We sell small ready-built robots and electronics kits by catalogue to schools, clubs and labs. We want a tiny autonomous wheeled robot, no larger than a dime, that drives about a desk and steers round what it sees.

1. Volume: 100 a year, in small batches.
2. Size: no longer and no wider than a US dime (17.9 mm), everything included. Height up to 18 mm.
3. Mass: under 5 g.
4. Driving: about 0.1 m/s on clean desks, turning on the spot, and over the edge of a paper pad 0.3 mm high.
5. Sensing: it must notice a pale, matchbox-sized object 50 mm ahead.
6. Supply: one protected 3.7 V lithium cell, which our shipping approval covers. One hour of steady driving per charge, and a recharge within two hours.
7. Charging lead: our stock 5 V lead, with a two-pole JST SH plug of 1.0 mm pitch.
8. Programming lead: our stock three-wire lead, 3.3 V, which fits 0.4 mm square pins at 1.27 mm pitch.
9. Handling: it survives a 20 N thumb press from above while standing on its wheels, and a 10 N push on any plug.
10. Service: a teacher can switch it off by hand. A technician can change the cell without a soldering iron.
11. Cost: materials and bought parts under 30 dollars a robot, and no more than 300 dollars of tooling in all.

We have a general prototype workshop with a laser cutter, small lathes and mills, several kinds of 3D printer, a vacuum former and an electronics bench with a reflow oven. Outside suppliers do moulding, sheet metal, plating, springs, gears and circuit boards, and we buy hobby and instrument components from the usual distributors.

---

**Two motors in the width of a coin**

The width decides the layout. The smallest motor I can buy cheaply is a coreless pager motor, 4 mm across and 8 mm long with a 0.7 mm shaft. Two of them end to end take 16 mm, and a wheel outside each adds about 2.15 mm a side. That makes 20.3 mm against 17.9, so a common driven axle is out.

I lay the motors side by side instead, 6.8 mm apart, facing opposite ways. One drives the front right wheel and the other the rear left. Each side still has one driven wheel, so the robot steers by running its sides at different speeds. The other two corners need support. Plain skids would be cheaper, but they can catch on the edge of a paper pad, so I fit free wheels.

Four wheels on a stiff body seldom all touch, and a driven wheel must never be the one in the air. I expect the tyre, hub and bores to scatter the contacts by about 0.09 mm, so the free axles sit 0.15 mm higher than the driven ones. The robot then leans onto one free wheel. That wheel lies 6.1 mm from the driven diagonal, so the lean is 0.15 / 6.1, or 1.4 degrees. The belly is at 0.7 mm, and its lowest corner, 7.8 mm from the diagonal, drops 0.19 mm. That leaves 0.5 mm above the desk, enough to pass a 0.3 mm paper edge.

**Is direct drive enough?**

A 6.4 mm tyre at 0.1 m/s turns at 300 rpm, while the motor runs at 41,000 rpm unloaded on 3.3 V. A gearbox would suit that far better, but there is neither room nor money for two, so I check the torque without one. At the 5 g limit:

- Speeding up at 1 m/s² needs 5 mN × 3.2 mm / 2 = 0.008 mN·m from each motor.
- Rolling, at 5% of the weight, adds 0.049 N × 0.05 × 3.2 mm / 2 = 0.004 mN·m.
- On the spot, each driven tyre also skids sideways. With friction of 0.7, that needs 0.0245 N × 0.7 × (3.4 / 6.9) × 3.2 mm = 0.027 mN·m.

I estimate the stall torque at 0.05 mN·m, so direct drive can do it at full duty. Half duty, my limit in the firmware, gives 0.025, short of the 0.031 that skid and rolling take together. The price is speed control: with no encoder, the firmware has to feed the motors short pulses.

**Wheels**

All four tyres are nitrile O-rings, size 005, stretched onto 3.0 mm seats. They cost cents and need no mould. The driven ones sit in grooved PLA hubs, with a reamed 0.69 mm hole pressed onto the 0.70 mm shaft. PLA creeps, so that press won't last by itself, and a small well round the shaft's end takes a drop of glue.

Each free tyre sits straight on the outer ring of a 1 × 3 × 1 mm ball bearing. There is no groove, so it is glued. An M1 × 5 countersunk screw clamps the inner ring against a 1.0 mm brass spacer, and forms its own thread in the body. Its tip stops 0.85 mm short of the other motor's tail. The widest hard points are the screw heads, at 16.1 mm.

**Cell over motors, boards as the shell**

I estimate cruising at 24 mA. A 4 × 10 × 10 mm pouch holds 30 mAh, which gives 1.25 h. One 2 mm thick would hold half at best and run for 0.6 h. The thick pouch can't share a level with the motors, so it lies over them, on a floor at 6.2 mm. It has 0.35 mm at each wall and 0.45 mm above to swell into.

One flat board can't carry everything: the sensor must look forward, and the two sockets need a face of their own. I use three 0.8 mm FR4 boards in an inverted U, which also close the top and both ends of the cell's bay. The top one, 13.8 × 11 mm, carries the controller, two H-bridges and the programming pins. The front one carries the infrared proximity sensor. The rear one carries the charging socket, the cell's socket, the charger and a 3.3 V, 250 mA regulator. Right-angle pins of 1.27 mm pitch join them, five in front and three behind.

The 5 V input also opens a switch between cell and regulator. The robot is therefore off while it charges, and the charger sees the cell alone. Charger, regulator and switch are not drawn in the model.

**The body**

At 100 a year and 300 dollars of tooling, a mould is out, so the body is printed in PLA. It lies on its right side. That puts the arch at the bay's right end flat on the bed and stands the cross bores upright. The bores and the screw pilots are then drilled in a jig. The 4.05 mm motor bores leave 0.97 mm of floor under the cell.

A cap for the programming pins is printed too, 3.0 × 4.4 mm and 3.4 mm high. Its three holes are drilled to 0.53 mm and bite on the corners of the 0.4 mm pins, which measure 0.57 mm across. PLA creeps, so that grip can slacken, but 2.6 mm of pin still keeps the cap on an upright robot. It overhangs the pins' strip by 0.45 mm in front, where a fingernail lifts it off.

The thumb load bends the top board between the upright ones: 20 N × 12.2 mm / 4 = 61 N·mm. Over a section of 11 × 0.8² / 6 = 1.17 mm³ that is 52 MPa, which is easy for FR4, at over 300 MPa in bending. The board sinks about 0.08 mm, well short of the cell. The 0.6 mm crown of the arch, 8.4 mm wide, bends with it: 12 × 3000 MPa × 0.6 × 0.08 / 8.4² is about 25 MPa, half of what PLA takes.

**Wires, assembly and service**

Each motor's two leads rise through a slot at its tail and run as a twisted pair to the rear edge of the top board. One pair climbs the right rear corner. The other rises through a notch at the front left, goes round the cap of the programming pins and crosses the top.

1. Fit tyres to hubs and hubs to motors. Pass the leads through, then glue the motors in from opposite sides.
2. Screw on the free wheels over their spacers.
3. Solder the angle pins into the upright boards, then join all three boards on a block. Solder the motor leads while the boards stand beside the body, so no iron comes near the PLA or the cell.
4. Lay the cell in the open bay on stretch-release tape, lower the boards, wick in glue and plug the cell in.
5. Load the program, then push the cap onto the programming pins.

Pulling the cell's plug switches the robot off. To change the cell, pull the plug and the tape's tab, unscrew the front left wheel and slide the cell out to the left. It passes between the rear tyre and the top board, through 4.4 mm.

**Check against the brief**

- Volume: met. Printing, turning and board making all suit 100 a year.
- Length: 17.8 mm from sensor to rear sockets, met at nominal size only. Board and print tolerances can use up the last 0.1 mm: the two upright boards alone, at the usual ±10%, can add 0.16 mm. The body must be shortened before release, by what the full tolerance sum shows, and every robot must be gauged.
- Width: 17.7 mm at the bow of the cell's leads, which has to be dressed by hand. Also to be gauged.
- Height: met, 16.7 mm at the cap on the programming pins.
- Mass: met, 4.1 g.
- Speed: to be tested. 300 rpm is under 1% of the motor's free speed, and this is the design's main weakness.
- Turning on the spot: to be tested. At 4.1 g the skid takes 0.022 mN·m and rolling 0.003, which is all of the 0.025 that my limit of half duty gives. That leaves nothing to start the turn, so the firmware must allow a short burst above half duty.
- Paper edge: the clearance is met, with 0.5 mm at the lowest corner. Climbing is to be tested: lifting one driven wheel takes 0.020 N × 1.35 mm = 0.027 mN·m about the edge. The other driven wheel pushes too, so each motor needs about 0.014, against 0.025 at half duty.
- Sensing at 50 mm: to be tested, with the threshold set on each robot.
- Cell: met, one 3.7 V pouch with its own protection circuit.
- One hour: 1.25 h of steady cruising by calculation, to be tested. Constant starting and turning will cut it well below an hour.
- Recharge: about 1.5 h at 26 mA, to be tested.
- Leads: met, with a matching two-pole socket and three 0.4 mm pins at 1.27 mm.
- Thumb press: the boards and arch hold, but the wheels are to be tested, and so are the wires and the cap on the programming pins, which the thumb meets first. If the driven pair takes it all, each shaft sees 10 N × 1.1 mm = 11 N·mm, or about 330 MPa. Both free wheels help only once the driven tyres have squashed by 0.15 mm. Bare pins would also hurt the thumb: 20 N / 0.48 mm² is 42 MPa, enough to pierce skin. The flat of the cap's top, 2.2 × 3.6 mm, brings that down to 2.5 MPa. The cap stands on the pins' strip and clears their tips by 0.2 mm, so the load passes them by. It must go back on after programming. The motor leads pass it with at least 0.3 mm to spare, and the rear ground pin is clipped to 0.6 mm like its neighbours, since a longer post for a probe would be one more point under the thumb. The pins stand about 2.5 mm ahead of the front axles, so a press on the cap alone tips the robot onto its nose. Whether it survives that is to be tested too.
- Plug push: met by calculation for a push straight along the plug. The socket's feet cover 0.88 mm², so 10 N puts 11 MPa on the solder. The push acts 1.45 mm above the board, and tipping adds 10 N × 1.45 / 3.45 = 4.2 N on the two side tabs, or 8 MPa. The three programming pins see 10 N / 0.48 mm², or 21 MPa. SAC305 solder shears at about 30 MPa and brass yields above 100, so both hold. A sideways push on the sockets is to be tested. Halfway up the programming pins it gives 10 N × 1.3 mm / 0.032 mm³, or about 400 MPa, which bends brass. That plug needs a side support, which isn't in the model yet.
- Switching off: met, by pulling the cell's plug. It gives only 2 mm to grip, and its wear under daily pulling is to be tested.
- Changing the cell: met, by the plug, the tape and one screw.
- Cost: not costed. Before release, the parts must be priced in small batches against 30 dollars, and the drilling jig and assembly block against 300. The cost limits settled the printed body, O-ring tyres and direct drive.

design.py (build123d, millimetres) builds the pieces and their assembly, and ends with product, the parts list, where each made piece names the folder of its shop programs. Its other words: bodies: what moves as one, the first standing still; joins: how the copies of a body hold; joints: a tree, each at 0 in the pose drawn; rolls: how it runs on the floor; cables: drawn only; order: each copy with the way it comes from, and how far; show: about six seconds of the product at work; along: threaded on before the wire is fixed; in_place: wound, tied or threaded where it sits; yearly: how many are made in a year; spec: the ratings, loads, sizes and flows of such a product; drives: what moves each axis.

FILE: design.py
"""A four-wheeled, skid-steered micro robot no larger than a dime. +x is forward, +y its left, +z up."""
import math

from build123d import *


# Running gear: the front right and rear left wheels are driven, the other two run free
WHEELBASE = 6.8
TRACK = 13.8
TYRE_D = 6.4  # AS568-005 O-ring, stretched on its seat; its tread is lightly flattened for grip before it is fitted
TYRE_CORD = 1.75
SEAT_D = 3.0
AXLE_X, AXLE_Z, TYRE_Y = WHEELBASE / 2, TYRE_D / 2, TRACK / 2
CORD_R = (TYRE_D + SEAT_D) / 4
DRIVEN = [(AXLE_X, -1), (-AXLE_X, 1)]  # front right, rear left
FREE = [(-AXLE_X, -1), (AXLE_X, 1)]  # rear right, front left
# The free axles stand higher by more than tyres, hubs and bores scatter together (0.09), so that the driven pair
# always carries the robot; it leans 1.4 degrees onto a free wheel, which takes about 3% of its weight
FREE_LIFT = 0.15
FREE_Z = AXLE_Z + FREE_LIFT

# Coreless pager motor 0408
MOTOR_D, MOTOR_L = 4.0, 8.0
MOTOR_CAP_L = 1.2
MOTOR_PROUD = 0.3  # the can stands out of the side wall
SHAFT_D = 0.7
MOTOR_RPM = 41000  # unloaded, on the 3.3 V rail

# Hub, measured from the tyre's middle plane
HUB_FACE_D, HUB_OUT = 4.0, 1.05
HUB_LIP_D, HUB_IN = 3.6, 0.85
HUB_HOLE = 0.69
HUB_WELL_D, HUB_WELL_DEPTH = 1.0, 0.4  # takes a drop of cyanoacrylate, which locks the hub once the plastic has crept
HUB_LEAD_IN = 0.15

# Free wheel: ball bearing 681 (1 x 3 x 1) on a countersunk screw DIN 965 M1 x 5, whose cone centres and clamps the inner ring
BEARING_BORE, BEARING_D, BEARING_W = 1.0, SEAT_D, 1.0
INNER_RING_D, OUTER_RING_BORE, BEARING_EDGE = 1.7, 2.4, 0.05
BEARING_OUT = 0.6  # outer face beyond the tyre's middle plane: the tyre's whole contact band lies on the ring
SCREW_D, SCREW_L, SCREW_PITCH = 1.0, 5.0, 0.25
SCREW_HEAD_D, SCREW_HEAD_H = 1.9, 0.6
RECESS_W, RECESS_SLOT, RECESS_DEPTH = 1.2, 0.2, 0.45
SPACER_D, SPACER_HOLE, SPACER_NOSE = 2.4, 1.05, 0.35

# Body
BODY_L, BODY_W = 12.0, 11.0
BELLY_Z, ROOF_Z = 0.7, 10.8
WALL = 0.6
BAY_FLOOR_Z = 6.2
ARCH_W = 1.2  # the arch over the bay's right end; behind it the top board is the bay's lid
RELIEF_X, RELIEF_Z = 4.8, 9.4  # the arch's top corners are cut back
RELIEF_END = 0.4  # wall that closes the front relief on the right
SHOULDER_Z, BAY_FILLET = RELIEF_Z - WALL, 0.4
WALL_TOP_Z = SHOULDER_Z - BAY_FILLET  # the end walls stop under the angle pins and their solder
WALL_LEAD_IN = 0.2  # for the upright boards
BORE_D = 4.05
BORE_LEAD_IN = 0.15
PILOT_D, PILOT_MOUTH = 0.8, 1.1  # the M1 screw forms its own thread, whose grip locks it
DRILL_POINT = 118
LEAD_SLOT_X, LEAD_SLOT_Z = 1.9, 4.5
LEAD_NOTCH_W, LEAD_NOTCH_Z = 1.6, 5.0  # takes the left pair past the cell
BORE_DEPTH = MOTOR_L - MOTOR_PROUD
POINT_DEPTH = BORE_D / 2 / math.tan(math.radians(DRILL_POINT / 2))
MOTOR_Y = BODY_W / 2 + MOTOR_PROUD
TAIL_Y = MOTOR_L - MOTOR_Y
BEARING_Y = TYRE_Y + BEARING_OUT - BEARING_W
SPACER_L = BEARING_Y - BODY_W / 2
SCREW_Y = TYRE_Y + BEARING_OUT + SCREW_HEAD_H - BEARING_EDGE
SHAFT_L = TYRE_Y + HUB_OUT - MOTOR_Y

# Lithium polymer pouch, 3.7 V 30 mAh: 4 x 10 x 10, and 12 long with its protection circuit.
CELL_L, CELL_W, CELL_T = 10.0, 10.0, 4.0
CELL_EDGE, FLANGE_W, FLANGE_T, PROTECTION_T = 0.6, 2.0, 0.3, 2.0
CELL_LEAD_XS = (1.5, 2.7)  # where plus and minus leave the protection board
TAPE_L, TAPE_W, TAPE_T = 3.6, 9.0, 0.1
WRAP_T, WRAP_DROP = 0.05, 2.0  # polyimide tape over its top and upper edges
PULL_L, PULL_W = 2.0, 2.5  # the tape's dry tab, between the left tyres
CELL_Y, CELL_Z = ARCH_W + (CELL_W - BODY_W) / 2, BAY_FLOOR_Z + TAPE_T
PROTECTION_Z = CELL_Z + CELL_T - FLANGE_T - PROTECTION_T

# Boards; the upright ones are measured down from their top edge
BOARD_T = 0.8
BOARD_GAP = 0.1  # bond line
BOARD_X = BODY_L / 2 + BOARD_GAP
TOP_L = 2 * (BOARD_X + BOARD_T)
DECK_Z = ROOF_Z + BOARD_T
FRONT_H = 7.0
FRONT_CHAMFERS = (1.5, 0.9, 0.4)  # lower right, lower left, top
FRONT_HOLE_D, FRONT_HOLES = 0.8, [(-4.3, -5.5), (2.2, -2.0)]
BITE_D, BITE_PITCH, BITE_COUNT, BITE_FIRST = 0.45, 0.68, 12, -3.3  # half holes of the panel's break-off edge
REAR_H, REAR_CHAMFER = 10.0, 0.5

# Pin headers of 1.27 pitch: one row of eight places across each end
PITCH, PIN_W, PIN_HOLE = 1.27, 0.4, 0.65
PIN_GRIP = 0.03  # the straight pins are tight in their strip
ROW = [(k - 3.5) * PITCH for k in range(8)]
FRONT_PINS, PROGRAM_PINS, REAR_PINS = ROW[:5], ROW[5:], ROW[5:]
ROW_X, ROW_DROP = 5.85, 1.0
PIN_PROUD = 0.6  # clipped after soldering
SOLDER_D, SOLDER_H = 0.96, 0.55
TERMINAL_L, TERMINAL_H = 0.2, 0.3  # of a leadless package, with the solder that has risen on it
PROGRAM_STRIP_W, PROGRAM_STRIP_H, PROGRAM_PIN_H = 2.1, 1.7, 4.3
PROGRAM_TAIL = 1.3  # clipped
# Blunt cap over the programming pins: it stands on their strip, with air over their tips
CAP_L, CAP_W, CAP_ROUND = 3.0, 4.4, 0.4
CAP_AIR, CAP_ROOF = 0.2, 0.6
CAP_HOLE = 0.53  # bites on the pins' corners, 0.57 across

# Wire holes: two for each motor in the top board
WIRE_D, WIRE_HOLE = 0.5, 0.45
MOTOR_HOLES = [-2.2 + k for k in range(4)]
LEAD_SOLDER_D, LEAD_SOLDER_H = 0.76, 0.4

# Controller ATtiny1614 (SOIC-14) and two H-bridges DRV8837 (WSON-8), on the top board
CHIP_AT = (1.6, -0.4)
CHIP_W, CHIP_L, CHIP_H, CHIP_LIFT, CHIP_DRAFT = 3.9, 8.65, 1.45, 0.1, 10
CHIP_SPAN, CHIP_LEADS, CHIP_LEAD_W, CHIP_LEAD_T = 6.0, 7, 0.45, 0.22
CHIP_PARTING = CHIP_LIFT + 0.55 * CHIP_H
BRIDGE_X, BRIDGE_YS = -3.9, (-2.0, 0.7)
BRIDGE_W, BRIDGE_H = 2.0, 0.8
BRIDGE_PADS, BRIDGE_PITCH, BRIDGE_PAD_W = 4, 0.5, 0.18

# Proximity sensor VCNL4040
SENSOR_L, SENSOR_W, SENSOR_H = 4.0, 2.0, 1.1
SENSOR_AT = (0.1, -4.85)
SENSOR_PADS, SENSOR_PITCH, SENSOR_PAD_W = 4, 1.075, 0.7
SENSOR_WINDOWS = [(-1.1, 1.0), (1.35, 0.8)]  # place, diameter: detector, emitter

# Two sockets JST SM02B-SRSS-TB, plus on pin 1: the charging socket's mouth looks to the right, the cell's to the left
SOCKET_W, SOCKET_H, SOCKET_L = 4.0, 2.9, 4.25
SOCKET_MOUTH_W, SOCKET_MOUTH_H, SOCKET_MOUTH_L, SOCKET_PITCH = 3.1, 2.0, 3.2, 1.0
SOCKET_DROP, SOCKET_LEAD_IN, SOCKET_METAL = 2.7, 0.1, 0.2
CONTACT_H, CONTACT_TAIL = 0.6, 0.6
TAB_L, TAB_H, TAB_BACK = 1.4, 1.8, 1.2
CELL_SOCKET_DROP = 4.0

# The cell's plug JST SHR-02V-S-B with its crimp contacts; pulling it switches the robot off
PLUG_NOSE_L, PLUG_PLAY = 3.0, 0.1
PLUG_GRIP_L, PLUG_GRIP_H = 2.0, 2.7
CRIMP_W, CRIMP_H, CRIMP_GRIP = 0.7, 1.2, 0.03  # the contact is sprung onto the socket's blade
LOCK_R, LOCK_H, LOCK_BACK = 0.6, 0.15, 1.2  # friction lock: a round rib on each side of the nose, in a hollow of the socket's wall

LOW = (Align.CENTER, Align.CENTER, Align.MIN)
HIGH = (Align.CENTER, Align.CENTER, Align.MAX)


def axle_plane(x, side, y, z=AXLE_Z):
    """Square to the axle at x and z, y out from the middle on that side (1 left, -1 right), and facing out."""
    return Plane(origin=(x, side * y, z), x_dir=(1, 0, 0), z_dir=(0, side, 0))


def make_body():
    half, bay, neck = BODY_L / 2, BODY_L / 2 - WALL, RELIEF_X - WALL
    with BuildPart() as body:
        with BuildSketch(Plane.XZ):
            with Locations((0, BELLY_Z)):
                Rectangle(BODY_L, ROOF_Z - BELLY_Z, align=(Align.CENTER, Align.MIN))
        extrude(amount=BODY_W / 2, both=True)
        # opening under the arch, whose shoulders stop the cell
        with BuildSketch(Plane.XZ) as opening:
            with Locations((0, BAY_FLOOR_Z)):
                Rectangle(2 * bay, SHOULDER_Z - BAY_FLOOR_Z, align=(Align.CENTER, Align.MIN))
                Rectangle(2 * neck, ROOF_Z - WALL - BAY_FLOOR_Z, align=(Align.CENTER, Align.MIN))
            fillet(opening.vertices().filter_by_position(Axis.Y, BAY_FLOOR_Z + WALL, ROOF_Z), BAY_FILLET)
        extrude(amount=BODY_W / 2, both=True, mode=Mode.SUBTRACT)
        # cell bay, open upward and to the left, between two low walls
        with BuildSketch(Plane.XZ.offset(BODY_W / 2 - ARCH_W)):
            Polygon((bay, BAY_FLOOR_Z), (bay, WALL_TOP_Z), (half - WALL_LEAD_IN, WALL_TOP_Z), (half, WALL_TOP_Z - WALL_LEAD_IN), (half, ROOF_Z), (-half, ROOF_Z),
                    (-half, RELIEF_Z - WALL_LEAD_IN), (WALL_LEAD_IN - half, RELIEF_Z), (-bay, RELIEF_Z), (-bay, BAY_FLOOR_Z), align=None)
        extrude(amount=ARCH_W - BODY_W, mode=Mode.SUBTRACT)
        # the rear wall braces the arch, and drops only under its header
        with Locations((-half, REAR_PINS[0] - PITCH, WALL_TOP_Z)):
            Box(WALL, BODY_W, ROOF_Z - WALL_TOP_Z, align=Align.MIN, mode=Mode.SUBTRACT)
        # reliefs in the arch: the rear one runs through, the front one clears the first angle pin and stops at the right wall
        with Locations((-(half + RELIEF_X) / 2, 0, RELIEF_Z), ((half + RELIEF_X) / 2, RELIEF_END, WALL_TOP_Z)):
            Box(half - RELIEF_X, BODY_W, ROOF_Z - WALL_TOP_Z, align=LOW, mode=Mode.SUBTRACT)
        chamfer(body.faces().sort_by(Axis.Z)[-1].edges().sort_by(Axis.X)[-1], WALL_LEAD_IN)
        for x, side in DRIVEN:
            # motor bore: the can stops where the drill's point begins
            with BuildSketch(Plane(axle_plane(x, side, BODY_W / 2).location * Plane.XZ.location)):
                Polygon((0, 0), (0, -BORE_DEPTH - POINT_DEPTH), (BORE_D / 2, -BORE_DEPTH), (BORE_D / 2, -BORE_LEAD_IN), (BORE_D / 2 + BORE_LEAD_IN, 0), align=None)
            revolve(axis=Axis((x, 0, AXLE_Z), (0, 1, 0)), mode=Mode.SUBTRACT)
            # pilot of the free wheel's screw, opposite the bore
            with Locations(axle_plane(x, -side, BODY_W / 2, FREE_Z)):
                CounterSinkHole(PILOT_D / 2, PILOT_MOUTH / 2, BODY_W - BORE_DEPTH, 90)
            # slot that brings the leads up from the motor's tail
            with Locations((-side * (LEAD_SLOT_X + bay) / 2, -side * (TAIL_Y + BODY_W / 2) / 2, LEAD_SLOT_Z)):
                Box(bay - LEAD_SLOT_X, BODY_W / 2 - TAIL_Y, BAY_FLOOR_Z - LEAD_SLOT_Z, align=LOW, mode=Mode.SUBTRACT)
        # notch in the front wall's left end, behind the front board
        with Locations((half, BODY_W / 2, LEAD_NOTCH_Z)):
            Box(WALL, LEAD_NOTCH_W, WALL_TOP_Z - LEAD_NOTCH_Z, align=(Align.MAX, Align.MAX, Align.MIN), mode=Mode.SUBTRACT)
    return body.part


def make_hub():
    with BuildPart() as hub:
        with BuildSketch(Plane.XZ):
            Polygon((HUB_HOLE / 2, HUB_OUT), (HUB_HOLE / 2, HUB_LEAD_IN - HUB_IN), (HUB_HOLE / 2 + HUB_LEAD_IN, -HUB_IN), (HUB_LIP_D / 2, -HUB_IN),
                    (HUB_LIP_D / 2, 0), (HUB_FACE_D / 2, 0), (HUB_FACE_D / 2, HUB_OUT), align=None)
            # groove for the tyre, with a flat seat of the bearing's diameter
            with Locations((CORD_R, 0)):
                Circle(TYRE_CORD / 2, mode=Mode.SUBTRACT)
            with Locations((SEAT_D / 2, 0)):
                Rectangle(TYRE_CORD / 4, TYRE_CORD / 2, align=(Align.MAX, Align.CENTER))
        revolve(axis=Axis.Z)
        with Locations((0, 0, HUB_OUT)):
            Hole(HUB_WELL_D / 2, HUB_WELL_DEPTH)
    return hub.part


def make_tyre():
    """Stretched from a bore of 2.57, and drawn 0.05 tight on its seat; the tread is sanded flat."""
    with BuildPart() as tyre:
        Torus(CORD_R, TYRE_CORD / 2)
        Cylinder(TYRE_D / 2, 2 * TYRE_CORD, mode=Mode.INTERSECT)
    return tyre.part


def make_spacer():
    with BuildPart() as spacer:
        Cylinder(SPACER_D / 2, SPACER_L - SPACER_NOSE, align=LOW)
        with Locations((0, 0, SPACER_L)):
            Cone(SPACER_D / 2, INNER_RING_D / 2, SPACER_NOSE, align=HIGH)
            Hole(SPACER_HOLE / 2)
    return spacer.part


def make_motor():
    with BuildPart() as motor:
        Cylinder(MOTOR_D / 2, MOTOR_L, align=HIGH)
        fillet(motor.edges().sort_by(Axis.Z)[-1], 0.25)
        # seam between the can and the brush cap
        with BuildSketch(Plane.XY.offset(MOTOR_CAP_L - MOTOR_L)):
            Circle(MOTOR_D / 2)
            Circle(MOTOR_D / 2 - 0.1, mode=Mode.SUBTRACT)
        extrude(amount=0.1, mode=Mode.SUBTRACT)
        Hole(SHAFT_D / 2 + 0.02, MOTOR_L - MOTOR_CAP_L)
    return motor.part


def make_motor_shaft():
    with BuildPart() as shaft:
        with Locations((0, 0, SHAFT_L)):
            Cylinder(SHAFT_D / 2, SHAFT_L + MOTOR_L - MOTOR_CAP_L - 0.05, align=HIGH)
        chamfer(shaft.edges().sort_by(Axis.Z)[-1], 0.05)
    return shaft.part


def make_inner_ring():
    with BuildPart() as ring:
        Cylinder(INNER_RING_D / 2, BEARING_W, align=LOW)
        Hole(BEARING_BORE / 2)
        chamfer(ring.edges().filter_by(GeomType.CIRCLE).group_by(SortBy.RADIUS)[0], BEARING_EDGE)
    return ring.part


def make_outer_ring():
    """With the cage and balls as a recessed band."""
    with BuildPart() as ring:
        Cylinder(BEARING_D / 2, BEARING_W, align=LOW)
        chamfer(ring.edges().filter_by(GeomType.CIRCLE), BEARING_EDGE)
        with Locations((0, 0, 0), (0, 0, BEARING_W)):
            Cylinder(OUTER_RING_BORE / 2, 0.3, mode=Mode.SUBTRACT)
        Hole(INNER_RING_D / 2 + 0.03)
    return ring.part


def make_screw():
    """The origin is the middle of the head's top face; the length includes the head."""
    cone = (SCREW_HEAD_D - SCREW_D) / 2
    with BuildPart() as screw:
        with BuildSketch(Plane.XZ):
            Polygon((0, 0), (0, -SCREW_L), (SCREW_D / 2, -SCREW_L), (SCREW_D / 2, -SCREW_HEAD_H), (SCREW_HEAD_D / 2, cone - SCREW_HEAD_H), (SCREW_HEAD_D / 2, 0), align=None)
        revolve(axis=Axis.Z)
        # cross recess, size 00
        for plane in (Plane.XZ, Plane.YZ):
            with BuildSketch(plane):
                Polygon((-RECESS_W / 2, 0), (-RECESS_SLOT, -RECESS_DEPTH), (RECESS_SLOT, -RECESS_DEPTH), (RECESS_W / 2, 0), align=None)
            extrude(amount=RECESS_SLOT / 2, both=True, mode=Mode.SUBTRACT)
    return screw.part


def make_cell():
    """The pouch, with its sealed flange along the top of the left end."""
    with BuildPart() as cell:
        Box(CELL_L, CELL_W, CELL_T, align=LOW)
        fillet(cell.edges(), CELL_EDGE)
        with Locations((0, CELL_W / 2 + FLANGE_W, CELL_T)):
            Box(CELL_L - 2 * CELL_EDGE, FLANGE_W + CELL_EDGE, FLANGE_T, align=(Align.CENTER, Align.MAX, Align.MAX))
    return cell.part


def make_cell_protection():
    """The cell's own protection board, folded under the flange and wrapped in polyimide tape; it overhangs the left tyres."""
    with BuildPart() as wrap:
        Box(CELL_L - 2 * CELL_EDGE, FLANGE_W, PROTECTION_T, align=LOW)
        fillet(wrap.edges().filter_by(Axis.X), CELL_EDGE / 2)
    return wrap.part


def make_cell_insulation():
    """Between the pouch and the pins and vias of the boards; the origin is the middle of the pouch's top."""
    with BuildPart() as wrap:
        for skin, mode in ((WRAP_T, Mode.ADD), (0, Mode.SUBTRACT)):
            with BuildSketch(Plane.XZ) as section:
                with Locations((0, -WRAP_DROP)):
                    Rectangle(CELL_L + 2 * skin, WRAP_DROP + skin, align=(Align.CENTER, Align.MIN))
                fillet(section.vertices().group_by(Axis.Y)[-1], CELL_EDGE + skin)
            extrude(amount=CELL_W / 2, both=True, mode=mode)
    return wrap.part


def make_tape():
    """Stretch-release tape: drawn out by its tab, it lets the cell go."""
    with BuildPart() as tape:
        with BuildSketch():
            Rectangle(TAPE_L, TAPE_W)
            with Locations((0, TAPE_W / 2)):
                Rectangle(PULL_L, PULL_W, align=(Align.CENTER, Align.MIN))
        extrude(amount=TAPE_T)
    return tape.part


def upright_outline(height, left, right, top=0):
    """Corners of an upright board as seen from outside, with the chamfers of its lower left, lower right and top corners."""
    half = BODY_W / 2
    corners = [(-half, -top), (-half, left - height), (left - half, -height), (half - right, -height), (half, right - height), (half, -top)]
    return corners + [(half - top, 0), (top - half, 0)] if top else corners


TOP_OUTLINE = [(-TOP_L / 2, -BODY_W / 2), (TOP_L / 2, -BODY_W / 2), (TOP_L / 2, BODY_W / 2), (-TOP_L / 2, BODY_W / 2)]
FRONT_OUTLINE = upright_outline(FRONT_H, *FRONT_CHAMFERS)
REAR_OUTLINE = upright_outline(REAR_H, REAR_CHAMFER, REAR_CHAMFER)
BITES = [(BITE_FIRST + k * BITE_PITCH, -FRONT_H) for k in range(BITE_COUNT)]
GROUND_EYE = (ROW[-1], -ROW_DROP)


def make_top_board():
    with BuildPart() as board:
        with BuildSketch():
            Polygon(*TOP_OUTLINE, align=None)
        extrude(amount=BOARD_T)
        with Locations(*[(ROW_X, y) for y in ROW], *[(-ROW_X, y) for y in REAR_PINS]):
            Hole(PIN_HOLE / 2)
        with Locations(*[(-ROW_X, y) for y in MOTOR_HOLES]):
            Hole(WIRE_HOLE / 2)
    return board.part


def make_front_board():
    with BuildPart() as board:
        with BuildSketch():
            Polygon(*FRONT_OUTLINE, align=None)
        extrude(amount=BOARD_T)
        with Locations(*[(y, -ROW_DROP) for y in FRONT_PINS], GROUND_EYE):
            Hole(PIN_HOLE / 2)
        with Locations(*FRONT_HOLES):
            Hole(FRONT_HOLE_D / 2)
        with Locations(*BITES):
            Hole(BITE_D / 2)
    return board.part


def make_rear_board():
    with BuildPart() as board:
        with BuildSketch():
            Polygon(*REAR_OUTLINE, align=None)
        extrude(amount=BOARD_T)
        with Locations(*[(-y, -ROW_DROP) for y in REAR_PINS]):
            Hole(PIN_HOLE / 2)
    return board.part


def make_angle_pin():
    """One leg goes up through the top board, the other out through the upright board; the origin is their corner."""
    up, out = ROW_DROP + BOARD_T + PIN_PROUD, BOARD_X + BOARD_T + PIN_PROUD - ROW_X
    with BuildPart() as pin:
        with BuildSketch(Plane.XZ) as side:
            with Locations((-PIN_W / 2, -PIN_W / 2)):
                Rectangle(PIN_W, up + PIN_W / 2, align=Align.MIN)
                Rectangle(out + PIN_W / 2, PIN_W, align=Align.MIN)
            fillet(side.vertices().sort_by_distance((-PIN_W, -PIN_W, 0))[0], PIN_W)
        extrude(amount=PIN_W / 2, both=True)
        chamfer(pin.faces().sort_by(Axis.Z)[-1].edges() + pin.faces().sort_by(Axis.X)[-1].edges(), 0.1)
    return pin.part


def make_solder_joint():
    with BuildPart() as joint:
        with BuildSketch(Plane.XZ):
            with BuildLine():
                dome = RadiusArc((SOLDER_D / 2, 0), (PIN_W / 4, SOLDER_H), -SOLDER_H)
                Polyline(dome @ 1, (0, SOLDER_H), (0, 0), dome @ 0)
            make_face()
        revolve(axis=Axis.Z)
        Box(PIN_W, PIN_W, SOLDER_H, align=LOW, mode=Mode.SUBTRACT)
    return joint.part


def make_lead_joint():
    """Solder round a motor lead's stripped end."""
    with BuildPart() as joint:
        Cone(LEAD_SOLDER_D / 2, WIRE_D / 2, LEAD_SOLDER_H, align=LOW)
    return joint.part


def terminal(width):
    """On a pad, against the side of a package that lies toward -x."""
    with BuildPart() as bead:
        with BuildSketch(Plane.XZ) as side:
            Rectangle(TERMINAL_L, TERMINAL_H, align=Align.MIN)
            fillet(side.vertices().sort_by_distance((TERMINAL_L, TERMINAL_H, 0))[0], 0.9 * TERMINAL_L)
        extrude(amount=width / 2, both=True)
    return bead.part


def make_bridge_terminal():
    return terminal(BRIDGE_PAD_W)


def make_sensor_terminal():
    return terminal(SENSOR_PAD_W)


def terminal_places(turns, width, count, pitch):
    """A row of pads on each of two sides of a package."""
    return [Rot(0, 0, turn) * Pos(width / 2, (k - (count - 1) / 2) * pitch) for turn in turns for k in range(count)]


def make_program_strip():
    with BuildPart() as strip:
        with BuildSketch():
            with GridLocations(0, PITCH, 1, len(PROGRAM_PINS)):
                # one bead a pin, notched where the strip snaps apart
                Rectangle(PROGRAM_STRIP_W - 0.4, PITCH)
                Polygon(*[(sx * x, sx * y) for sx in (1, -1) for x, y in ((PROGRAM_STRIP_W / 2 - 0.2, -PITCH / 2), (PROGRAM_STRIP_W / 2, 0.2 - PITCH / 2), (PROGRAM_STRIP_W / 2, PITCH / 2 - 0.2), (PROGRAM_STRIP_W / 2 - 0.2, PITCH / 2))], align=None)
                Rectangle(PIN_W - PIN_GRIP, PIN_W - PIN_GRIP, mode=Mode.SUBTRACT)
        extrude(amount=PROGRAM_STRIP_H)
    return strip.part


def make_program_pin():
    with BuildPart() as pin:
        with Locations((0, 0, -PROGRAM_TAIL)):
            Box(PIN_W, PIN_W, PROGRAM_TAIL + PROGRAM_PIN_H, align=LOW)
        chamfer(pin.edges().filter_by(Plane.XY), 0.1)
    return pin.part


def make_programming_cap():
    """It keeps the pins from the thumb, and comes off for programming."""
    depth = PROGRAM_PIN_H - PROGRAM_STRIP_H + CAP_AIR
    with BuildPart() as cap:
        Box(CAP_L, CAP_W, depth + CAP_ROOF, align=LOW)
        fillet(cap.edges().filter_by(Axis.Z) + cap.faces().sort_by(Axis.Z)[-1].edges(), CAP_ROUND)
        with GridLocations(0, PITCH, 1, len(PROGRAM_PINS)):
            Cylinder(CAP_HOLE / 2, depth, align=LOW, mode=Mode.SUBTRACT)
    return cap.part


def make_controller_lead():
    """A gull wing that points along +x; the origin is under the middle of the package."""
    root, knee, foot = CHIP_W / 2 - 0.5, CHIP_W / 2 + 0.3, CHIP_LEAD_T / 2
    with BuildPart() as lead:
        with BuildSketch(Plane.XZ):
            with BuildLine():
                FilletPolyline((root, CHIP_PARTING), (knee, CHIP_PARTING), (knee + 0.15, foot), (CHIP_SPAN / 2, foot), radius=CHIP_LEAD_T)
                offset(amount=foot, side=Side.BOTH, kind=Kind.ARC)
            make_face()
        extrude(amount=CHIP_LEAD_W / 2, both=True)
    return lead.part


CHIP_LEAD_PLACES = [Location((0, (k - (CHIP_LEADS - 1) / 2) * PITCH, 0), (0, 0, turn)) for turn in (0, 180) for k in range(CHIP_LEADS)]


def make_controller():
    lead = make_controller_lead()
    with BuildPart() as chip:
        with BuildSketch(Plane.XY.offset(CHIP_PARTING)) as parting:
            Rectangle(CHIP_W, CHIP_L)
        extrude(parting.sketch, amount=CHIP_LIFT + CHIP_H - CHIP_PARTING, taper=CHIP_DRAFT)
        extrude(parting.sketch, amount=CHIP_PARTING - CHIP_LIFT, dir=(0, 0, -1), taper=CHIP_DRAFT)
        # bevel along the side of pin 1
        chamfer(chip.faces().sort_by(Axis.Z)[-1].edges().sort_by(Axis.X)[0], 0.25)
        with Locations(*CHIP_LEAD_PLACES):
            add(lead, mode=Mode.SUBTRACT)
    return chip.part


def make_bridge():
    with BuildPart() as bridge:
        Box(BRIDGE_W, BRIDGE_W, BRIDGE_H, align=LOW)
    return bridge.part


def make_sensor():
    with BuildPart() as sensor:
        Box(SENSOR_L, SENSOR_W, SENSOR_H, align=LOW)
        for x, d in SENSOR_WINDOWS:
            with Locations((x, 0, SENSOR_H)):
                Hole(d / 2, 0.35)
            with Locations((x, 0, SENSOR_H - 0.5)):
                Sphere(0.4)
    return sensor.part


def make_socket_contact():
    """A blade in the mouth, with a tail that runs down the back wall to the board; in the socket's own frame."""
    low, high = (SOCKET_H - CONTACT_H) / 2, (SOCKET_H + CONTACT_H) / 2
    tip, back = -SOCKET_MOUTH_L / 2, -SOCKET_L - SOCKET_METAL
    with BuildPart() as contact:
        with BuildSketch(Plane.XZ):
            Polygon((tip, low), (tip, high), (back, high), (back, SOCKET_METAL), (back - CONTACT_TAIL, SOCKET_METAL), (back - CONTACT_TAIL, 0), (-SOCKET_L, 0), (-SOCKET_L, low), align=None)
        extrude(amount=SOCKET_METAL / 2, both=True)
    return contact.part


def make_socket_tab():
    with BuildPart() as tab:
        Box(TAB_L, SOCKET_METAL, TAB_H, align=LOW)
        chamfer(tab.edges().filter_by(Axis.Y).group_by(Axis.Z)[-1], SOCKET_METAL)
    return tab.part


CONTACT_PLACES = [Location((0, side * SOCKET_PITCH / 2, 0)) for side in (-1, 1)]
TAB_PLACES = [Location((-TAB_BACK, side * (SOCKET_W + SOCKET_METAL) / 2, 0)) for side in (-1, 1)]


def lock_places(width):
    """Axes of the lock's ribs or hollows, on two faces that lie width apart."""
    return [(-LOCK_BACK, side * (width / 2 + LOCK_H - LOCK_R), SOCKET_H / 2) for side in (-1, 1)]


def make_socket():
    """The origin is the middle of the front face's lower edge; the plug, a JST SHR-02V-S-B, comes from +x."""
    contact = make_socket_contact()
    with BuildPart() as socket:
        Box(SOCKET_L, SOCKET_W, SOCKET_H, align=(Align.MAX, Align.CENTER, Align.MIN))
        with BuildSketch(Plane.YZ):
            with Locations((0, SOCKET_H / 2)):
                Rectangle(SOCKET_MOUTH_W, SOCKET_MOUTH_H)
        extrude(amount=-SOCKET_MOUTH_L, mode=Mode.SUBTRACT)
        chamfer(socket.faces().sort_by(Axis.X)[-1].inner_wires()[0].edges(), SOCKET_LEAD_IN)
        with Locations(*lock_places(SOCKET_MOUTH_W)):
            Cylinder(LOCK_R, SOCKET_MOUTH_H, mode=Mode.SUBTRACT)
        with Locations(*CONTACT_PLACES):
            add(contact, mode=Mode.SUBTRACT)
    return socket.part


def make_plug_contact():
    """A crimp contact whose fork grips the socket's blade; in the socket's frame."""
    with BuildPart() as contact:
        with Locations((-PLUG_NOSE_L, 0, SOCKET_H / 2)):
            Box(PLUG_NOSE_L + PLUG_GRIP_L, CRIMP_W, CRIMP_H, align=(Align.MIN, Align.CENTER, Align.CENTER))
            Box(PLUG_NOSE_L - SOCKET_MOUTH_L / 2 + PLUG_PLAY, SOCKET_METAL - CRIMP_GRIP, CRIMP_H, align=(Align.MIN, Align.CENTER, Align.CENTER), mode=Mode.SUBTRACT)
    return contact.part


def make_plug():
    """In the socket's frame: the nose goes into the mouth until the grip meets the socket's face."""
    with BuildPart() as plug:
        with Locations((0, 0, SOCKET_H / 2)):
            Box(PLUG_NOSE_L, SOCKET_MOUTH_W - PLUG_PLAY, SOCKET_MOUTH_H - PLUG_PLAY, align=(Align.MAX, Align.CENTER, Align.CENTER))
            Box(PLUG_GRIP_L, SOCKET_W, PLUG_GRIP_H, align=(Align.MIN, Align.CENTER, Align.CENTER))
        chamfer(plug.faces().sort_by(Axis.X)[0].edges(), 2 * SOCKET_LEAD_IN)
        with Locations(*lock_places(SOCKET_MOUTH_W - PLUG_PLAY)):
            Cylinder(LOCK_R, SOCKET_MOUTH_H / 2)
        with Locations((-PLUG_NOSE_L, 0, SOCKET_H / 2)), Locations(*CONTACT_PLACES):
            Box(PLUG_NOSE_L + PLUG_GRIP_L, CRIMP_W, CRIMP_H, align=(Align.MIN, Align.CENTER, Align.CENTER), mode=Mode.SUBTRACT)
    return plug.part


def on_driven(y):
    """Places on the driven axles, y out from the middle, with z pointing outward."""
    return [axle_plane(x, side, y).location for x, side in DRIVEN]


def on_free(y):
    """The same on the free axles."""
    return [axle_plane(x, side, y, FREE_Z).location for x, side in FREE]


FRONT_FACE = Location(Plane(origin=(BOARD_X, 0, ROOF_Z), x_dir=(0, 1, 0), z_dir=(1, 0, 0)))
REAR_FACE = Location(Plane(origin=(-BOARD_X, 0, ROOF_Z), x_dir=(0, -1, 0), z_dir=(-1, 0, 0)))
SOCKET_PLACE = REAR_FACE * Location((BODY_W / 2, -SOCKET_DROP, BOARD_T))
CELL_SOCKET_PLACE = REAR_FACE * Location((-BODY_W / 2, -CELL_SOCKET_DROP, BOARD_T), (0, 0, 180))
SENSOR_PLACE = FRONT_FACE * Location((*SENSOR_AT, BOARD_T))
BRIDGE_PLACES = [Location((BRIDGE_X, y, DECK_Z)) for y in BRIDGE_YS]
BRIDGE_TERMINALS = [bridge * place for bridge in BRIDGE_PLACES for place in terminal_places((0, 180), BRIDGE_W, BRIDGE_PADS, BRIDGE_PITCH)]
SENSOR_TERMINALS = [SENSOR_PLACE * place for place in terminal_places((90, 270), SENSOR_W, SENSOR_PADS, SENSOR_PITCH)]
PIN_Z = ROOF_Z - ROW_DROP
FRONT_HEADER_COPIES = [f"Front header pin-{k}" for k, _ in enumerate(FRONT_PINS, 1)]
REAR_HEADER_COPIES = [f"Rear header pin-{k}" for k, _ in enumerate(REAR_PINS, 1)]
PROGRAM_HEADER_COPIES = ["Programming header strip-1", *[f"Programming header pin-{k}" for k, _ in enumerate(PROGRAM_PINS, 1)]]
# Both ends of each angle pin are soldered by hand: place, board, pin
SOLDERED = [
    *[(FRONT_FACE * Location((y, -ROW_DROP, BOARD_T)), "Front board-1", pin) for y, pin in zip(FRONT_PINS, FRONT_HEADER_COPIES)],
    *[(REAR_FACE * Location((-y, -ROW_DROP, BOARD_T)), "Rear board-1", pin) for y, pin in zip(REAR_PINS, REAR_HEADER_COPIES)],
    *[(Location((ROW_X, y, DECK_Z)), "Top board-1", pin) for y, pin in zip(FRONT_PINS, FRONT_HEADER_COPIES)],
    *[(Location((-ROW_X, y, DECK_Z)), "Top board-1", pin) for y, pin in zip(REAR_PINS, REAR_HEADER_COPIES)],
]


def solder_on(board):
    return [f"Solder joint-{k}" for k, (_, on, _) in enumerate(SOLDERED, 1) if on == board]


def middle(places):
    return (places[0] + places[-1]) / 2


def along(points, directions=None):
    """A cable's points on the chassis, each with the way that the cable runs there."""
    points = [Vector(p) for p in points]
    ways = directions or [points[min(k + 1, len(points) - 1)] - points[max(k - 1, 0)] for k in range(len(points))]
    return [["chassis", [round(v, 2) for v in p], [round(v, 2) for v in Vector(w).normalized()]] for p, w in zip(points, ways)]


def twisted(route, turns, phase):
    """One lead of a twisted pair along the route; at phase 0 it begins on the forward side."""
    path, steps = Edge.make_spline([Vector(p) for p in route]), round(6 * turns)
    side, points = Vector(1, 0, 0), []
    for k in range(steps + 1):
        way = path.tangent_at(k / steps)
        side = (side - way * side.dot(way)).normalized()
        angle = math.radians(360 * turns * k / steps + phase)
        points.append(path.position_at(k / steps) + (side * math.cos(angle) + way.cross(side) * math.sin(angle)) * 0.56 * WIRE_D)
    return points


def motor_lead(inside, pair, over, hole):
    """From the motor's tail, along the twisted pair and down to its joint on the top board."""
    return along([*inside, *pair, *over, (-ROW_X, hole, DECK_Z + LEAD_SOLDER_H + 0.3), (-ROW_X, hole, DECK_Z + LEAD_SOLDER_H)])


def cell_lead(x, drop, contact):
    """From the protection board, back over the rear left tyre and in a bow into the plug; the bow is the slack that lets the plug out."""
    start = Vector(x, CELL_Y + CELL_W / 2 + FLANGE_W, PROTECTION_Z + PROTECTION_T / 2 - drop)
    end = (CELL_SOCKET_PLACE * contact * Pos(PLUG_GRIP_L, 0, SOCKET_H / 2)).position
    return along([start, start + (-3.0, 0.8, 0), end + (1.9, 1.9, 0.4), end], [(-1, 0.6, 0), (-1, 0.1, -0.1), (-1, 0, -0.3), (0, -1, 0)])

LEAD_Z, LEAD_APART = LEAD_SLOT_Z + 0.3, 0.3  # where the leads leave the brush cap
RIGHT_ROUTE = [(-4.9, -6.3, 9.6), (-5.0, -6.5, 10.7), (-5.2, -6.2, 12.0), (-5.3, -5.3, 13.1), (-5.6, -3.8, 13.8), (-6.1, -2.5, 14.1)]
LEFT_ROUTE = [(5.7, 6.2, 9.2), (6.1, 6.2, 10.8), (5.6, 6.4, 12.4), (4.1, 6.3, 13.5), (2.3, 5.0, 14.2), (0.4, 3.3, 14.5), (-1.9, 2.0, 14.1), (-4.8, 0.4, 13.8)]
RIGHT_TURNS, RIGHT_PHASE = 3, 240
LEFT_TURNS, LEFT_PHASE = 3.17, 240
# Red, then black. The rear left motor's pair comes out over the right free wheel and climbs the rear corner
RIGHT_PAIR = [
    motor_lead([(LEAD_APART - AXLE_X, -TAIL_Y, LEAD_Z), (-3.0, -3.7, 5.0), (-2.8, -5.0, 6.3), (-2.7, -5.3, 7.9), (-3.4, -5.7, 8.5), (-4.6, -6.2, 8.7)],
               twisted(RIGHT_ROUTE, RIGHT_TURNS, RIGHT_PHASE), [(-6.4, -1.6, 14.3), (-6.1, -1.2, 13.3)], MOTOR_HOLES[1]),
    motor_lead([(-LEAD_APART - AXLE_X, -TAIL_Y, LEAD_Z), (-3.6, -3.7, 5.0), (-3.4, -5.0, 6.3), (-3.5, -5.3, 7.6), (-4.4, -5.8, 8.1)],
               twisted(RIGHT_ROUTE, RIGHT_TURNS, RIGHT_PHASE + 180), [(-6.0, -2.0, 13.2)], MOTOR_HOLES[0]),
]
# The front right motor's pair rises in the notch ahead of the cell, goes round the programming cap and crosses the top
LEFT_PAIR = [
    motor_lead([(AXLE_X + LEAD_APART, TAIL_Y, LEAD_Z), (4.3, 3.3, 5.0), (5.2, 4.3, 5.7), (5.6, 4.7, 6.9), (5.5, 5.4, 8.0), (5.4, 5.9, 8.6)],
               twisted(LEFT_ROUTE, LEFT_TURNS, LEFT_PHASE), [(-5.7, -0.2, 13.4)], MOTOR_HOLES[2]),
    motor_lead([(AXLE_X - LEAD_APART, TAIL_Y, LEAD_Z), (3.8, 3.7, 5.0), (5.0, 4.9, 5.7), (5.6, 5.5, 6.7), (5.6, 6.2, 7.9)],
               twisted(LEFT_ROUTE, LEFT_TURNS, LEFT_PHASE + 180), [(-5.6, 0.7, 13.1)], MOTOR_HOLES[3]),
]
CELL_PAIR = [cell_lead(x, drop, contact) for x, drop, contact in zip(CELL_LEAD_XS, (-WIRE_D, WIRE_D), CONTACT_PLACES)]

if __name__ == "__main__":
    motor, shaft, hub, tyre = make_motor(), make_motor_shaft(), make_hub(), make_tyre()
    spacer, inner_ring, outer_ring, screw = make_spacer(), make_inner_ring(), make_outer_ring(), make_screw()
    chip_lead, bridge, contact, tab = make_controller_lead(), make_bridge(), make_socket_contact(), make_socket_tab()
    angle_pin, program_pin, solder = make_angle_pin(), make_program_pin(), make_solder_joint()
    socket, plug_contact = make_socket(), make_plug_contact()
    lead_joint, bridge_terminal, sensor_terminal = make_lead_joint(), make_bridge_terminal(), make_sensor_terminal()
    assembly = Compound(children=[
        Location((0, 0, 0)) * make_body(),  # Body-1
        *[place * motor for place in on_driven(MOTOR_Y)],  # Motor
        *[place * shaft for place in on_driven(MOTOR_Y)],  # Motor shaft
        *[place * hub for place in on_driven(TYRE_Y)],  # Hub
        *[place * tyre for place in on_driven(TYRE_Y) + on_free(TYRE_Y)],  # Tyre
        *[place * spacer for place in on_free(BODY_W / 2)],  # Spacer
        *[place * inner_ring for place in on_free(BEARING_Y)],  # Bearing inner ring
        *[place * outer_ring for place in on_free(BEARING_Y)],  # Bearing outer ring
        *[place * screw for place in on_free(SCREW_Y)],  # Axle screw
        Location((0, CELL_Y, BAY_FLOOR_Z)) * make_tape(),  # Cell tape-1
        Location((0, CELL_Y, CELL_Z)) * make_cell(),  # Cell-1
        Location((0, CELL_Y + (CELL_W + FLANGE_W) / 2, PROTECTION_Z)) * make_cell_protection(),  # Cell protection-1
        Location((0, CELL_Y, CELL_Z + CELL_T)) * make_cell_insulation(),  # Cell insulation-1
        Location((0, 0, ROOF_Z)) * make_top_board(),  # Top board-1
        FRONT_FACE * make_front_board(),  # Front board-1
        REAR_FACE * make_rear_board(),  # Rear board-1
        Location((*CHIP_AT, DECK_Z)) * make_controller(),  # Controller-1
        *[Location((*CHIP_AT, DECK_Z)) * place * chip_lead for place in CHIP_LEAD_PLACES],  # Controller lead
        *[place * bridge for place in BRIDGE_PLACES],  # Motor driver
        SENSOR_PLACE * make_sensor(),  # Proximity sensor-1
        SOCKET_PLACE * socket,  # Charging socket-1
        CELL_SOCKET_PLACE * socket,  # Cell socket-1
        *[at * place * contact for at in (SOCKET_PLACE, CELL_SOCKET_PLACE) for place in CONTACT_PLACES],  # Socket contact
        *[at * place * tab for at in (SOCKET_PLACE, CELL_SOCKET_PLACE) for place in TAB_PLACES],  # Socket tab
        CELL_SOCKET_PLACE * make_plug(),  # Cell plug-1
        *[CELL_SOCKET_PLACE * place * plug_contact for place in CONTACT_PLACES],  # Plug contact
        *[Location((ROW_X, y, PIN_Z)) * angle_pin for y in FRONT_PINS],  # Front header pin
        *[Location((-ROW_X, y, PIN_Z), (0, 0, 180)) * angle_pin for y in REAR_PINS],  # Rear header pin
        Location((ROW_X, middle(PROGRAM_PINS), DECK_Z)) * make_program_strip(),  # Programming header strip-1
        *[Location((ROW_X, y, DECK_Z)) * program_pin for y in PROGRAM_PINS],  # Programming header pin
        Location((ROW_X, middle(PROGRAM_PINS), DECK_Z + PROGRAM_STRIP_H)) * make_programming_cap(),  # Programming cap-1
        *[place * solder for place, _, _ in SOLDERED],  # Solder joint
        *[Location((-ROW_X, y, DECK_Z)) * lead_joint for y in MOTOR_HOLES],  # Lead joint
        *[place * bridge_terminal for place in BRIDGE_TERMINALS],  # Driver terminal
        *[place * sensor_terminal for place in SENSOR_TERMINALS],  # Sensor terminal
    ])

MOTOR = "coreless pager motor 4 x 8, shaft 0.7, 3.7 V 10 mA 47000 rpm"
BEARING = "miniature ball bearing 681, 1 x 3 x 1"
CELL = "lithium polymer pouch cell 4 x 10 x 12, 3.7 V 30 mAh, with protection circuit"
SOCKET = "socket JST SM02B-SRSS-TB, 2 poles, 1 A"
SOCKET_COPIES = ["Charging socket-1", "Socket contact-1", "Socket contact-2", "Socket tab-1", "Socket tab-2"]
CELL_SOCKET_COPIES = ["Cell socket-1", "Socket contact-3", "Socket contact-4", "Socket tab-3", "Socket tab-4"]
PLUG = "plug JST SHR-02V-S-B, 2 poles, 1 A, crimped on leads"
PLUG_COPIES = ["Cell plug-1", "Plug contact-1", "Plug contact-2"]
CONTROLLER = "microcontroller ATtiny1614, SOIC-14"
CONTROLLER_COPIES = ["Controller-1", *[f"Controller lead-{k}" for k, _ in enumerate(CHIP_LEAD_PLACES, 1)]]
BRIDGE = "H-bridge DRV8837, WSON-8, 1.8 A"
BRIDGE_COPIES = [[f"Motor driver-{n + 1}", *[f"Driver terminal-{2 * BRIDGE_PADS * n + k + 1}" for k in range(2 * BRIDGE_PADS)]] for n, _ in enumerate(BRIDGE_YS)]
SENSOR = "infrared proximity sensor VCNL4040, 3.3 V"
SENSOR_COPIES = ["Proximity sensor-1", *[f"Sensor terminal-{k}" for k, _ in enumerate(SENSOR_TERMINALS, 1)]]
FRONT_HEADER = "right-angle pin header 1 x 5, pitch 1.27, its strip slid off after soldering"
REAR_HEADER = "right-angle pin header 1 x 3, pitch 1.27, its strip slid off after soldering"
PROGRAM_HEADER = "straight pin header 1 x 3, pitch 1.27"
SOLDER = "flux-cored solder wire SAC305"
LEAD_JOINTS = [f"Lead joint-{k}" for k, _ in enumerate(MOTOR_HOLES, 1)]
WHEELS = ["front right", "rear left", "rear right", "front left"]

product = {
    "name": "Tiny dime-sized wheeled robot",
    "yearly": 100,
    "pieces": {
        "Body": {"folder": "body", "material": "PLA", "finish": "white plastic"},
        "Hub": {"folder": "hub", "material": "PLA", "finish": "white plastic"},
        "Spacer": {"folder": "spacer", "material": "brass C360", "finish": "brass"},
        "Top board": {"folder": "top_board", "material": "FR4", "finish": "green"},
        "Front board": {"folder": "front_board", "material": "FR4", "finish": "green"},
        "Rear board": {"folder": "rear_board", "material": "FR4", "finish": "green"},
        "Programming cap": {"folder": "programming_cap", "material": "PLA", "finish": "white plastic"},
        "Motor": {"bought": MOTOR, "material": "steel", "finish": "nickel", "grams": 0.42},
        "Motor shaft": {"bought": MOTOR, "material": "steel", "finish": "steel", "grams": 0.03},
        "Tyre": {"bought": "O-ring tyre AS568-005, NBR 70", "material": "rubber NBR", "finish": "black rubber", "grams": 0.04},
        "Bearing inner ring": {"bought": BEARING, "material": "steel", "finish": "steel", "grams": 0.01},
        "Bearing outer ring": {"bought": BEARING, "material": "steel", "finish": "steel", "grams": 0.02},
        "Axle screw": {"bought": "cross-recessed countersunk screw DIN 965 M1 x 5", "material": "steel", "finish": "nickel", "grams": 0.035,
                       "threads": [{"male": True, "d": SCREW_D, "pitch": -SCREW_PITCH, "from": [0, 0, -SCREW_HEAD_H], "to": [0, 0, -SCREW_L]}]},
        "Cell": {"bought": CELL, "finish": "#a9acae plastic", "grams": 0.92},
        "Cell protection": {"bought": CELL, "finish": "#c8862a plastic", "grams": 0.08},
        "Cell insulation": {"bought": "self-adhesive polyimide tape, 10 wide", "finish": "#c8862a plastic", "grams": 0.01},
        "Cell tape": {"bought": "double-sided stretch-release tape with a pull tab", "finish": "white plastic", "grams": 0.005},
        "Controller": {"bought": CONTROLLER, "finish": "black plastic", "grams": 0.12},
        "Controller lead": {"bought": CONTROLLER, "material": "copper", "finish": "tin", "grams": 0.002},
        "Motor driver": {"bought": BRIDGE, "finish": "black plastic", "grams": 0.01},
        "Driver terminal": {"bought": BRIDGE, "material": "copper", "finish": "tin", "grams": 0.0001},
        "Proximity sensor": {"bought": SENSOR, "finish": "black plastic", "grams": 0.02},
        "Sensor terminal": {"bought": SENSOR, "material": "copper", "finish": "tin", "grams": 0.0003},
        "Charging socket": {"bought": SOCKET, "material": "PA6", "finish": "#d6c08c plastic", "grams": 0.04},
        "Cell socket": {"bought": SOCKET, "material": "PA6", "finish": "#d6c08c plastic", "grams": 0.04},
        "Socket contact": {"bought": SOCKET, "material": "phosphor bronze", "finish": "tin", "grams": 0.004},
        "Socket tab": {"bought": SOCKET, "material": "brass", "finish": "tin", "grams": 0.004},
        "Cell plug": {"bought": PLUG, "material": "PBT-GF30", "finish": "white plastic", "grams": 0.03},
        "Plug contact": {"bought": PLUG, "material": "phosphor bronze", "finish": "tin", "grams": 0.007},
        "Front header pin": {"bought": FRONT_HEADER, "material": "brass", "finish": "tin", "grams": 0.005},
        "Rear header pin": {"bought": REAR_HEADER, "material": "brass", "finish": "tin", "grams": 0.005},
        "Programming header strip": {"bought": PROGRAM_HEADER, "material": "PA6", "finish": "black plastic", "grams": 0.02},
        "Programming header pin": {"bought": PROGRAM_HEADER, "material": "brass", "finish": "gold", "grams": 0.008},
        "Solder joint": {"bought": SOLDER, "finish": "tin", "grams": 0.002},
        "Lead joint": {"bought": SOLDER, "finish": "tin", "grams": 0.001},
    },
    "bodies": {
        "chassis": ["Body-1"],
        "front right wheel": ["Motor shaft-1", "Hub-1", "Tyre-1"],
        "rear left wheel": ["Motor shaft-2", "Hub-2", "Tyre-2"],
        "rear right wheel": ["Bearing outer ring-1", "Tyre-3"],
        "front left wheel": ["Bearing outer ring-2", "Tyre-4"],
    },
    "joins": [
        *[[f"Motor-{k}", "Body-1", "glue"] for k in (1, 2)],
        *[[f"Hub-{k}", f"Motor shaft-{k}", how] for k in (1, 2) for how in ("press", "glue")],
        *[[f"Tyre-{k}", f"Hub-{k}", "press"] for k in (1, 2)],
        # the free tyres have no groove: rubber-toughened cyanoacrylate fills the wedge on both sides of the cord (6 mm2, 12 N)
        *[[f"Tyre-{k + 2}", f"Bearing outer ring-{k}", how] for k in (1, 2) for how in ("press", "glue")],
        *[[pin, PROGRAM_HEADER_COPIES[0], "press"] for pin in PROGRAM_HEADER_COPIES[1:]],
        *[["Programming cap-1", pin, "press"] for pin in PROGRAM_HEADER_COPIES[1:]],
        # the tape is self-adhesive, and lets go when it is stretched
        ["Cell tape-1", "Body-1", "glue"],
        ["Cell-1", "Cell tape-1", "glue"],
        ["Cell-1", "Cell insulation-1", "glue"],
        *[[board, "Body-1", "glue"] for board in ("Top board-1", "Front board-1", "Rear board-1")],
        *[[part, "Top board-1", "solder"] for part in (*CONTROLLER_COPIES[1:], *BRIDGE_COPIES[0], *BRIDGE_COPIES[1])],
        *[[part, "Front board-1", "solder"] for part in SENSOR_COPIES],
        *[[part, "Rear board-1", "solder"] for part in SOCKET_COPIES[1:] + CELL_SOCKET_COPIES[1:]],
        ["Cell plug-1", "Cell socket-1", "snap"],
        *[[pin, board, "solder"] for pin in FRONT_HEADER_COPIES for board in ("Top board-1", "Front board-1")],
        *[[pin, board, "solder"] for pin in REAR_HEADER_COPIES for board in ("Top board-1", "Rear board-1")],
        *[[pin, "Top board-1", "solder"] for pin in PROGRAM_HEADER_COPIES[1:]],
        *[[f"Solder joint-{k}", other, "solder"] for k, (_, board, pin) in enumerate(SOLDERED, 1) for other in (board, pin)],
        *[[joint, "Top board-1", "solder"] for joint in LEAD_JOINTS],
    ],
    "joints": [{"name": name, "type": "hinge", "on": "chassis", "moves": name + " wheel", "at": [round(v, 2) for v in place.position], "axis": [0, 1, 0]}
               for name, place in zip(WHEELS, on_driven(TYRE_Y) + on_free(TYRE_Y))],
    # Direct drive. The torques are estimates for a 40 ohm winding: 0.01 mN m running, 0.05 mN m and 83 mA at stall.
    # Rolling asks 0.003 mN m of each motor, 1 m/s2 of speeding up 0.007 more, and a turn on the spot 0.02 while it lasts.
    "drives": [{"joint": name, "by": [f"Motor-{k}", f"Motor shaft-{k}"], "rated": 0.00001, "peak": 0.00005, "speed": MOTOR_RPM * 6, "brake": False}
               for k, name in enumerate(WHEELS[:2], 1)],
    "rolls": {"along": [1, 0, 0], "wheels": [[name, f"Tyre-{k}"] for k, name in enumerate(WHEELS, 1)]},
    # Rails. VBAT: the cell, 3.7 V, through its own protection circuit; by its two leads and its plug (1 A) to the rear board.
    #              Cruising takes 24 mA (1.2 h), speeding up 47 mA, a turn on the spot 80 mA for half a second.
    #        +5V: from the charging socket to the MCP73831 on the rear board, which charges the cell at 26 mA (0.9 C) and stops after about 1.5 h.
    #        VSYS: VBAT behind a P-channel switch (0.7 A) that +5V opens: on its lead the robot is off, and the charger feeds the cell alone.
    #        +3V3: MCP1700 on VSYS, 250 mA; by the rear header to the controller and both bridges, and on by the front header to the sensor (pulses of 50 mA).
    #              The program keeps the bridges under half duty. Both motors stalled at full duty would take 0.15 A and, with 3 ohm in the cell,
    #              pull this rail to 3.1 V; sensor and controller work down to 2.7 V.
    #              The programming header's supply pin lies on this rail, and takes 3.3 V only.
    # Rear left motor: DRV8837 U2 (1.8 A), by the right pair. Front right motor: DRV8837 U3, by the left pair. Leads: 32 AWG, 0.5 A.
    # Proximity sensor: I2C, by the front header. No brake, encoder or stop button: the bridges' sleep lines stop the drives,
    # and pulling the cell's plug cuts everything.
    "cables": [{"d": WIRE_D, "finish": finish, "through": lead}
               for pair in (RIGHT_PAIR, LEFT_PAIR, CELL_PAIR) for lead, finish in zip(pair, ("red plastic", "black plastic"))],
    "order": [
        {"put": ["Body-1"]},
        *[step for k, (x, side) in enumerate(DRIVEN, 1) for step in (
            {"group": f"wheel {k}", "steps": [{"put": [f"Hub-{k}"]}, {"put": [f"Tyre-{k}"], "from": [0, -side, 0], "travel": 4}]},
            # the wheel is pushed on warm, until the shaft's end is flush, so that the brush cap takes little load
            {"group": f"drive {k}", "steps": [{"put": [f"Motor-{k}", f"Motor shaft-{k}"]}, {"put": [f"@wheel {k}"], "from": [0, side, 0], "travel": 4}]},
            # the leads go first, through the bore and up the slot; a pin through the screw's pilot pushes a motor out again
            {"put": [f"@drive {k}"], "from": [0, side, 0], "travel": 12})],
        *[step for k, (x, side) in enumerate(FREE, 1) for step in (
            # the bearing stands on a stepped peg, whose shoulder sets the tyre square while the glue cures
            {"group": f"free wheel {k}", "steps": [
                {"put": [f"Bearing inner ring-{k}", f"Bearing outer ring-{k}"]},
                {"put": [f"Tyre-{k + 2}"], "from": [0, side, 0], "travel": 4}]},
            {"put": [f"Spacer-{k}"], "from": [0, side, 0], "travel": 5},
            {"put": [f"@free wheel {k}"], "from": [0, side, 0], "travel": 5},
            {"put": [f"Axle screw-{k}"], "from": [0, side, 0], "travel": 7})],
        # Each angle header is soldered into its upright board first, its strip holding the pins in line above the board's edge; the strip is then slid off
        {"group": "front", "steps": [
            {"put": ["Front board-1"]},
            {"put": SENSOR_COPIES, "from": [1, 0, 0], "travel": 4},
            {"put": FRONT_HEADER_COPIES, "from": [-1, 0, 0], "travel": 4},
            {"put": solder_on("Front board-1"), "in_place": "poured"}]},
        {"group": "rear", "steps": [
            {"put": ["Rear board-1"]},
            {"put": SOCKET_COPIES, "from": [-1, 0, 0], "travel": 4},
            {"put": CELL_SOCKET_COPIES, "from": [-1, 0, 0], "travel": 4},
            {"put": REAR_HEADER_COPIES, "from": [1, 0, 0], "travel": 4},
            {"put": solder_on("Rear board-1"), "in_place": "poured"}]},
        {"group": "boards", "steps": [
            {"put": ["Top board-1"]},
            *[{"put": copies, "from": [0, 0, 1], "travel": 4} for copies in BRIDGE_COPIES],
            {"put": CONTROLLER_COPIES, "from": [0, 0, 1], "travel": 4},
            # the bare pins slide up through the top board until the upright board's edge meets it, so that this edge alone sets the height;
            # a block as long as the body and both bond lines holds the three square for soldering
            {"put": ["@front"], "from": [0, 0, -1], "travel": 5},
            {"put": ["@rear"], "from": [0, 0, -1], "travel": 5},
            {"put": solder_on("Top board-1"), "in_place": "poured"},
            # soldered from inside the corner once the front board is seated, so that no solder comes under its edge
            {"put": PROGRAM_HEADER_COPIES, "from": [0, 0, 1], "travel": 4},
            # the motors' leads, while the boards stand beside the body
            *[{"put": [joint], "in_place": "poured"} for joint in LEAD_JOINTS]]},
        # The cell is laid into the open bay, against the arch. To change it, pull its plug and the tape's tab, unscrew the front left wheel,
        # and slide it out to the left, through 4.4 between the rear tyre and the top board
        {"put": ["Cell tape-1"], "from": [0, 0, 1], "travel": 6},
        {"group": "cell", "steps": [{"put": ["Cell-1", "Cell protection-1"]}, {"put": ["Cell insulation-1"], "from": [0, 0, 1], "travel": 4}]},
        {"put": ["@cell"], "from": [0, 0, 1], "travel": 6},
        # the boards come down onto the arch, and glue is wicked into the bond lines
        {"put": ["@boards"], "from": [0, 0, 1], "travel": 12},
        {"put": PLUG_COPIES, "from": [0, 1, 0], "travel": 5},
        # once the program is loaded
        {"put": ["Programming cap-1"], "from": [0, 0, 1], "travel": 5},
    ],
    "show": [
        {"move": {"roll": 30}, "seconds": 1.5},
        {"move": {"roll": 30}, "seconds": 0.5},
        {"move": {"roll": 10}, "seconds": 1},
        {"move": {"roll": 40}, "seconds": 1.5},
        {"move": {"roll": 0}, "seconds": 1.5},
    ],
    "spec": {"size": [18, None, 17], "grams": 4.1, "volts": 3.7, "run_hours": 1,
             "loads": [{"on": "Controller-1", "newtons": 20, "way": [0, 0, -1]}, {"on": "Charging socket-1", "newtons": 10, "way": [0, 1, 0]},
                       {"on": "Cell socket-1", "newtons": 10, "way": [0, -1, 0]}]},
}
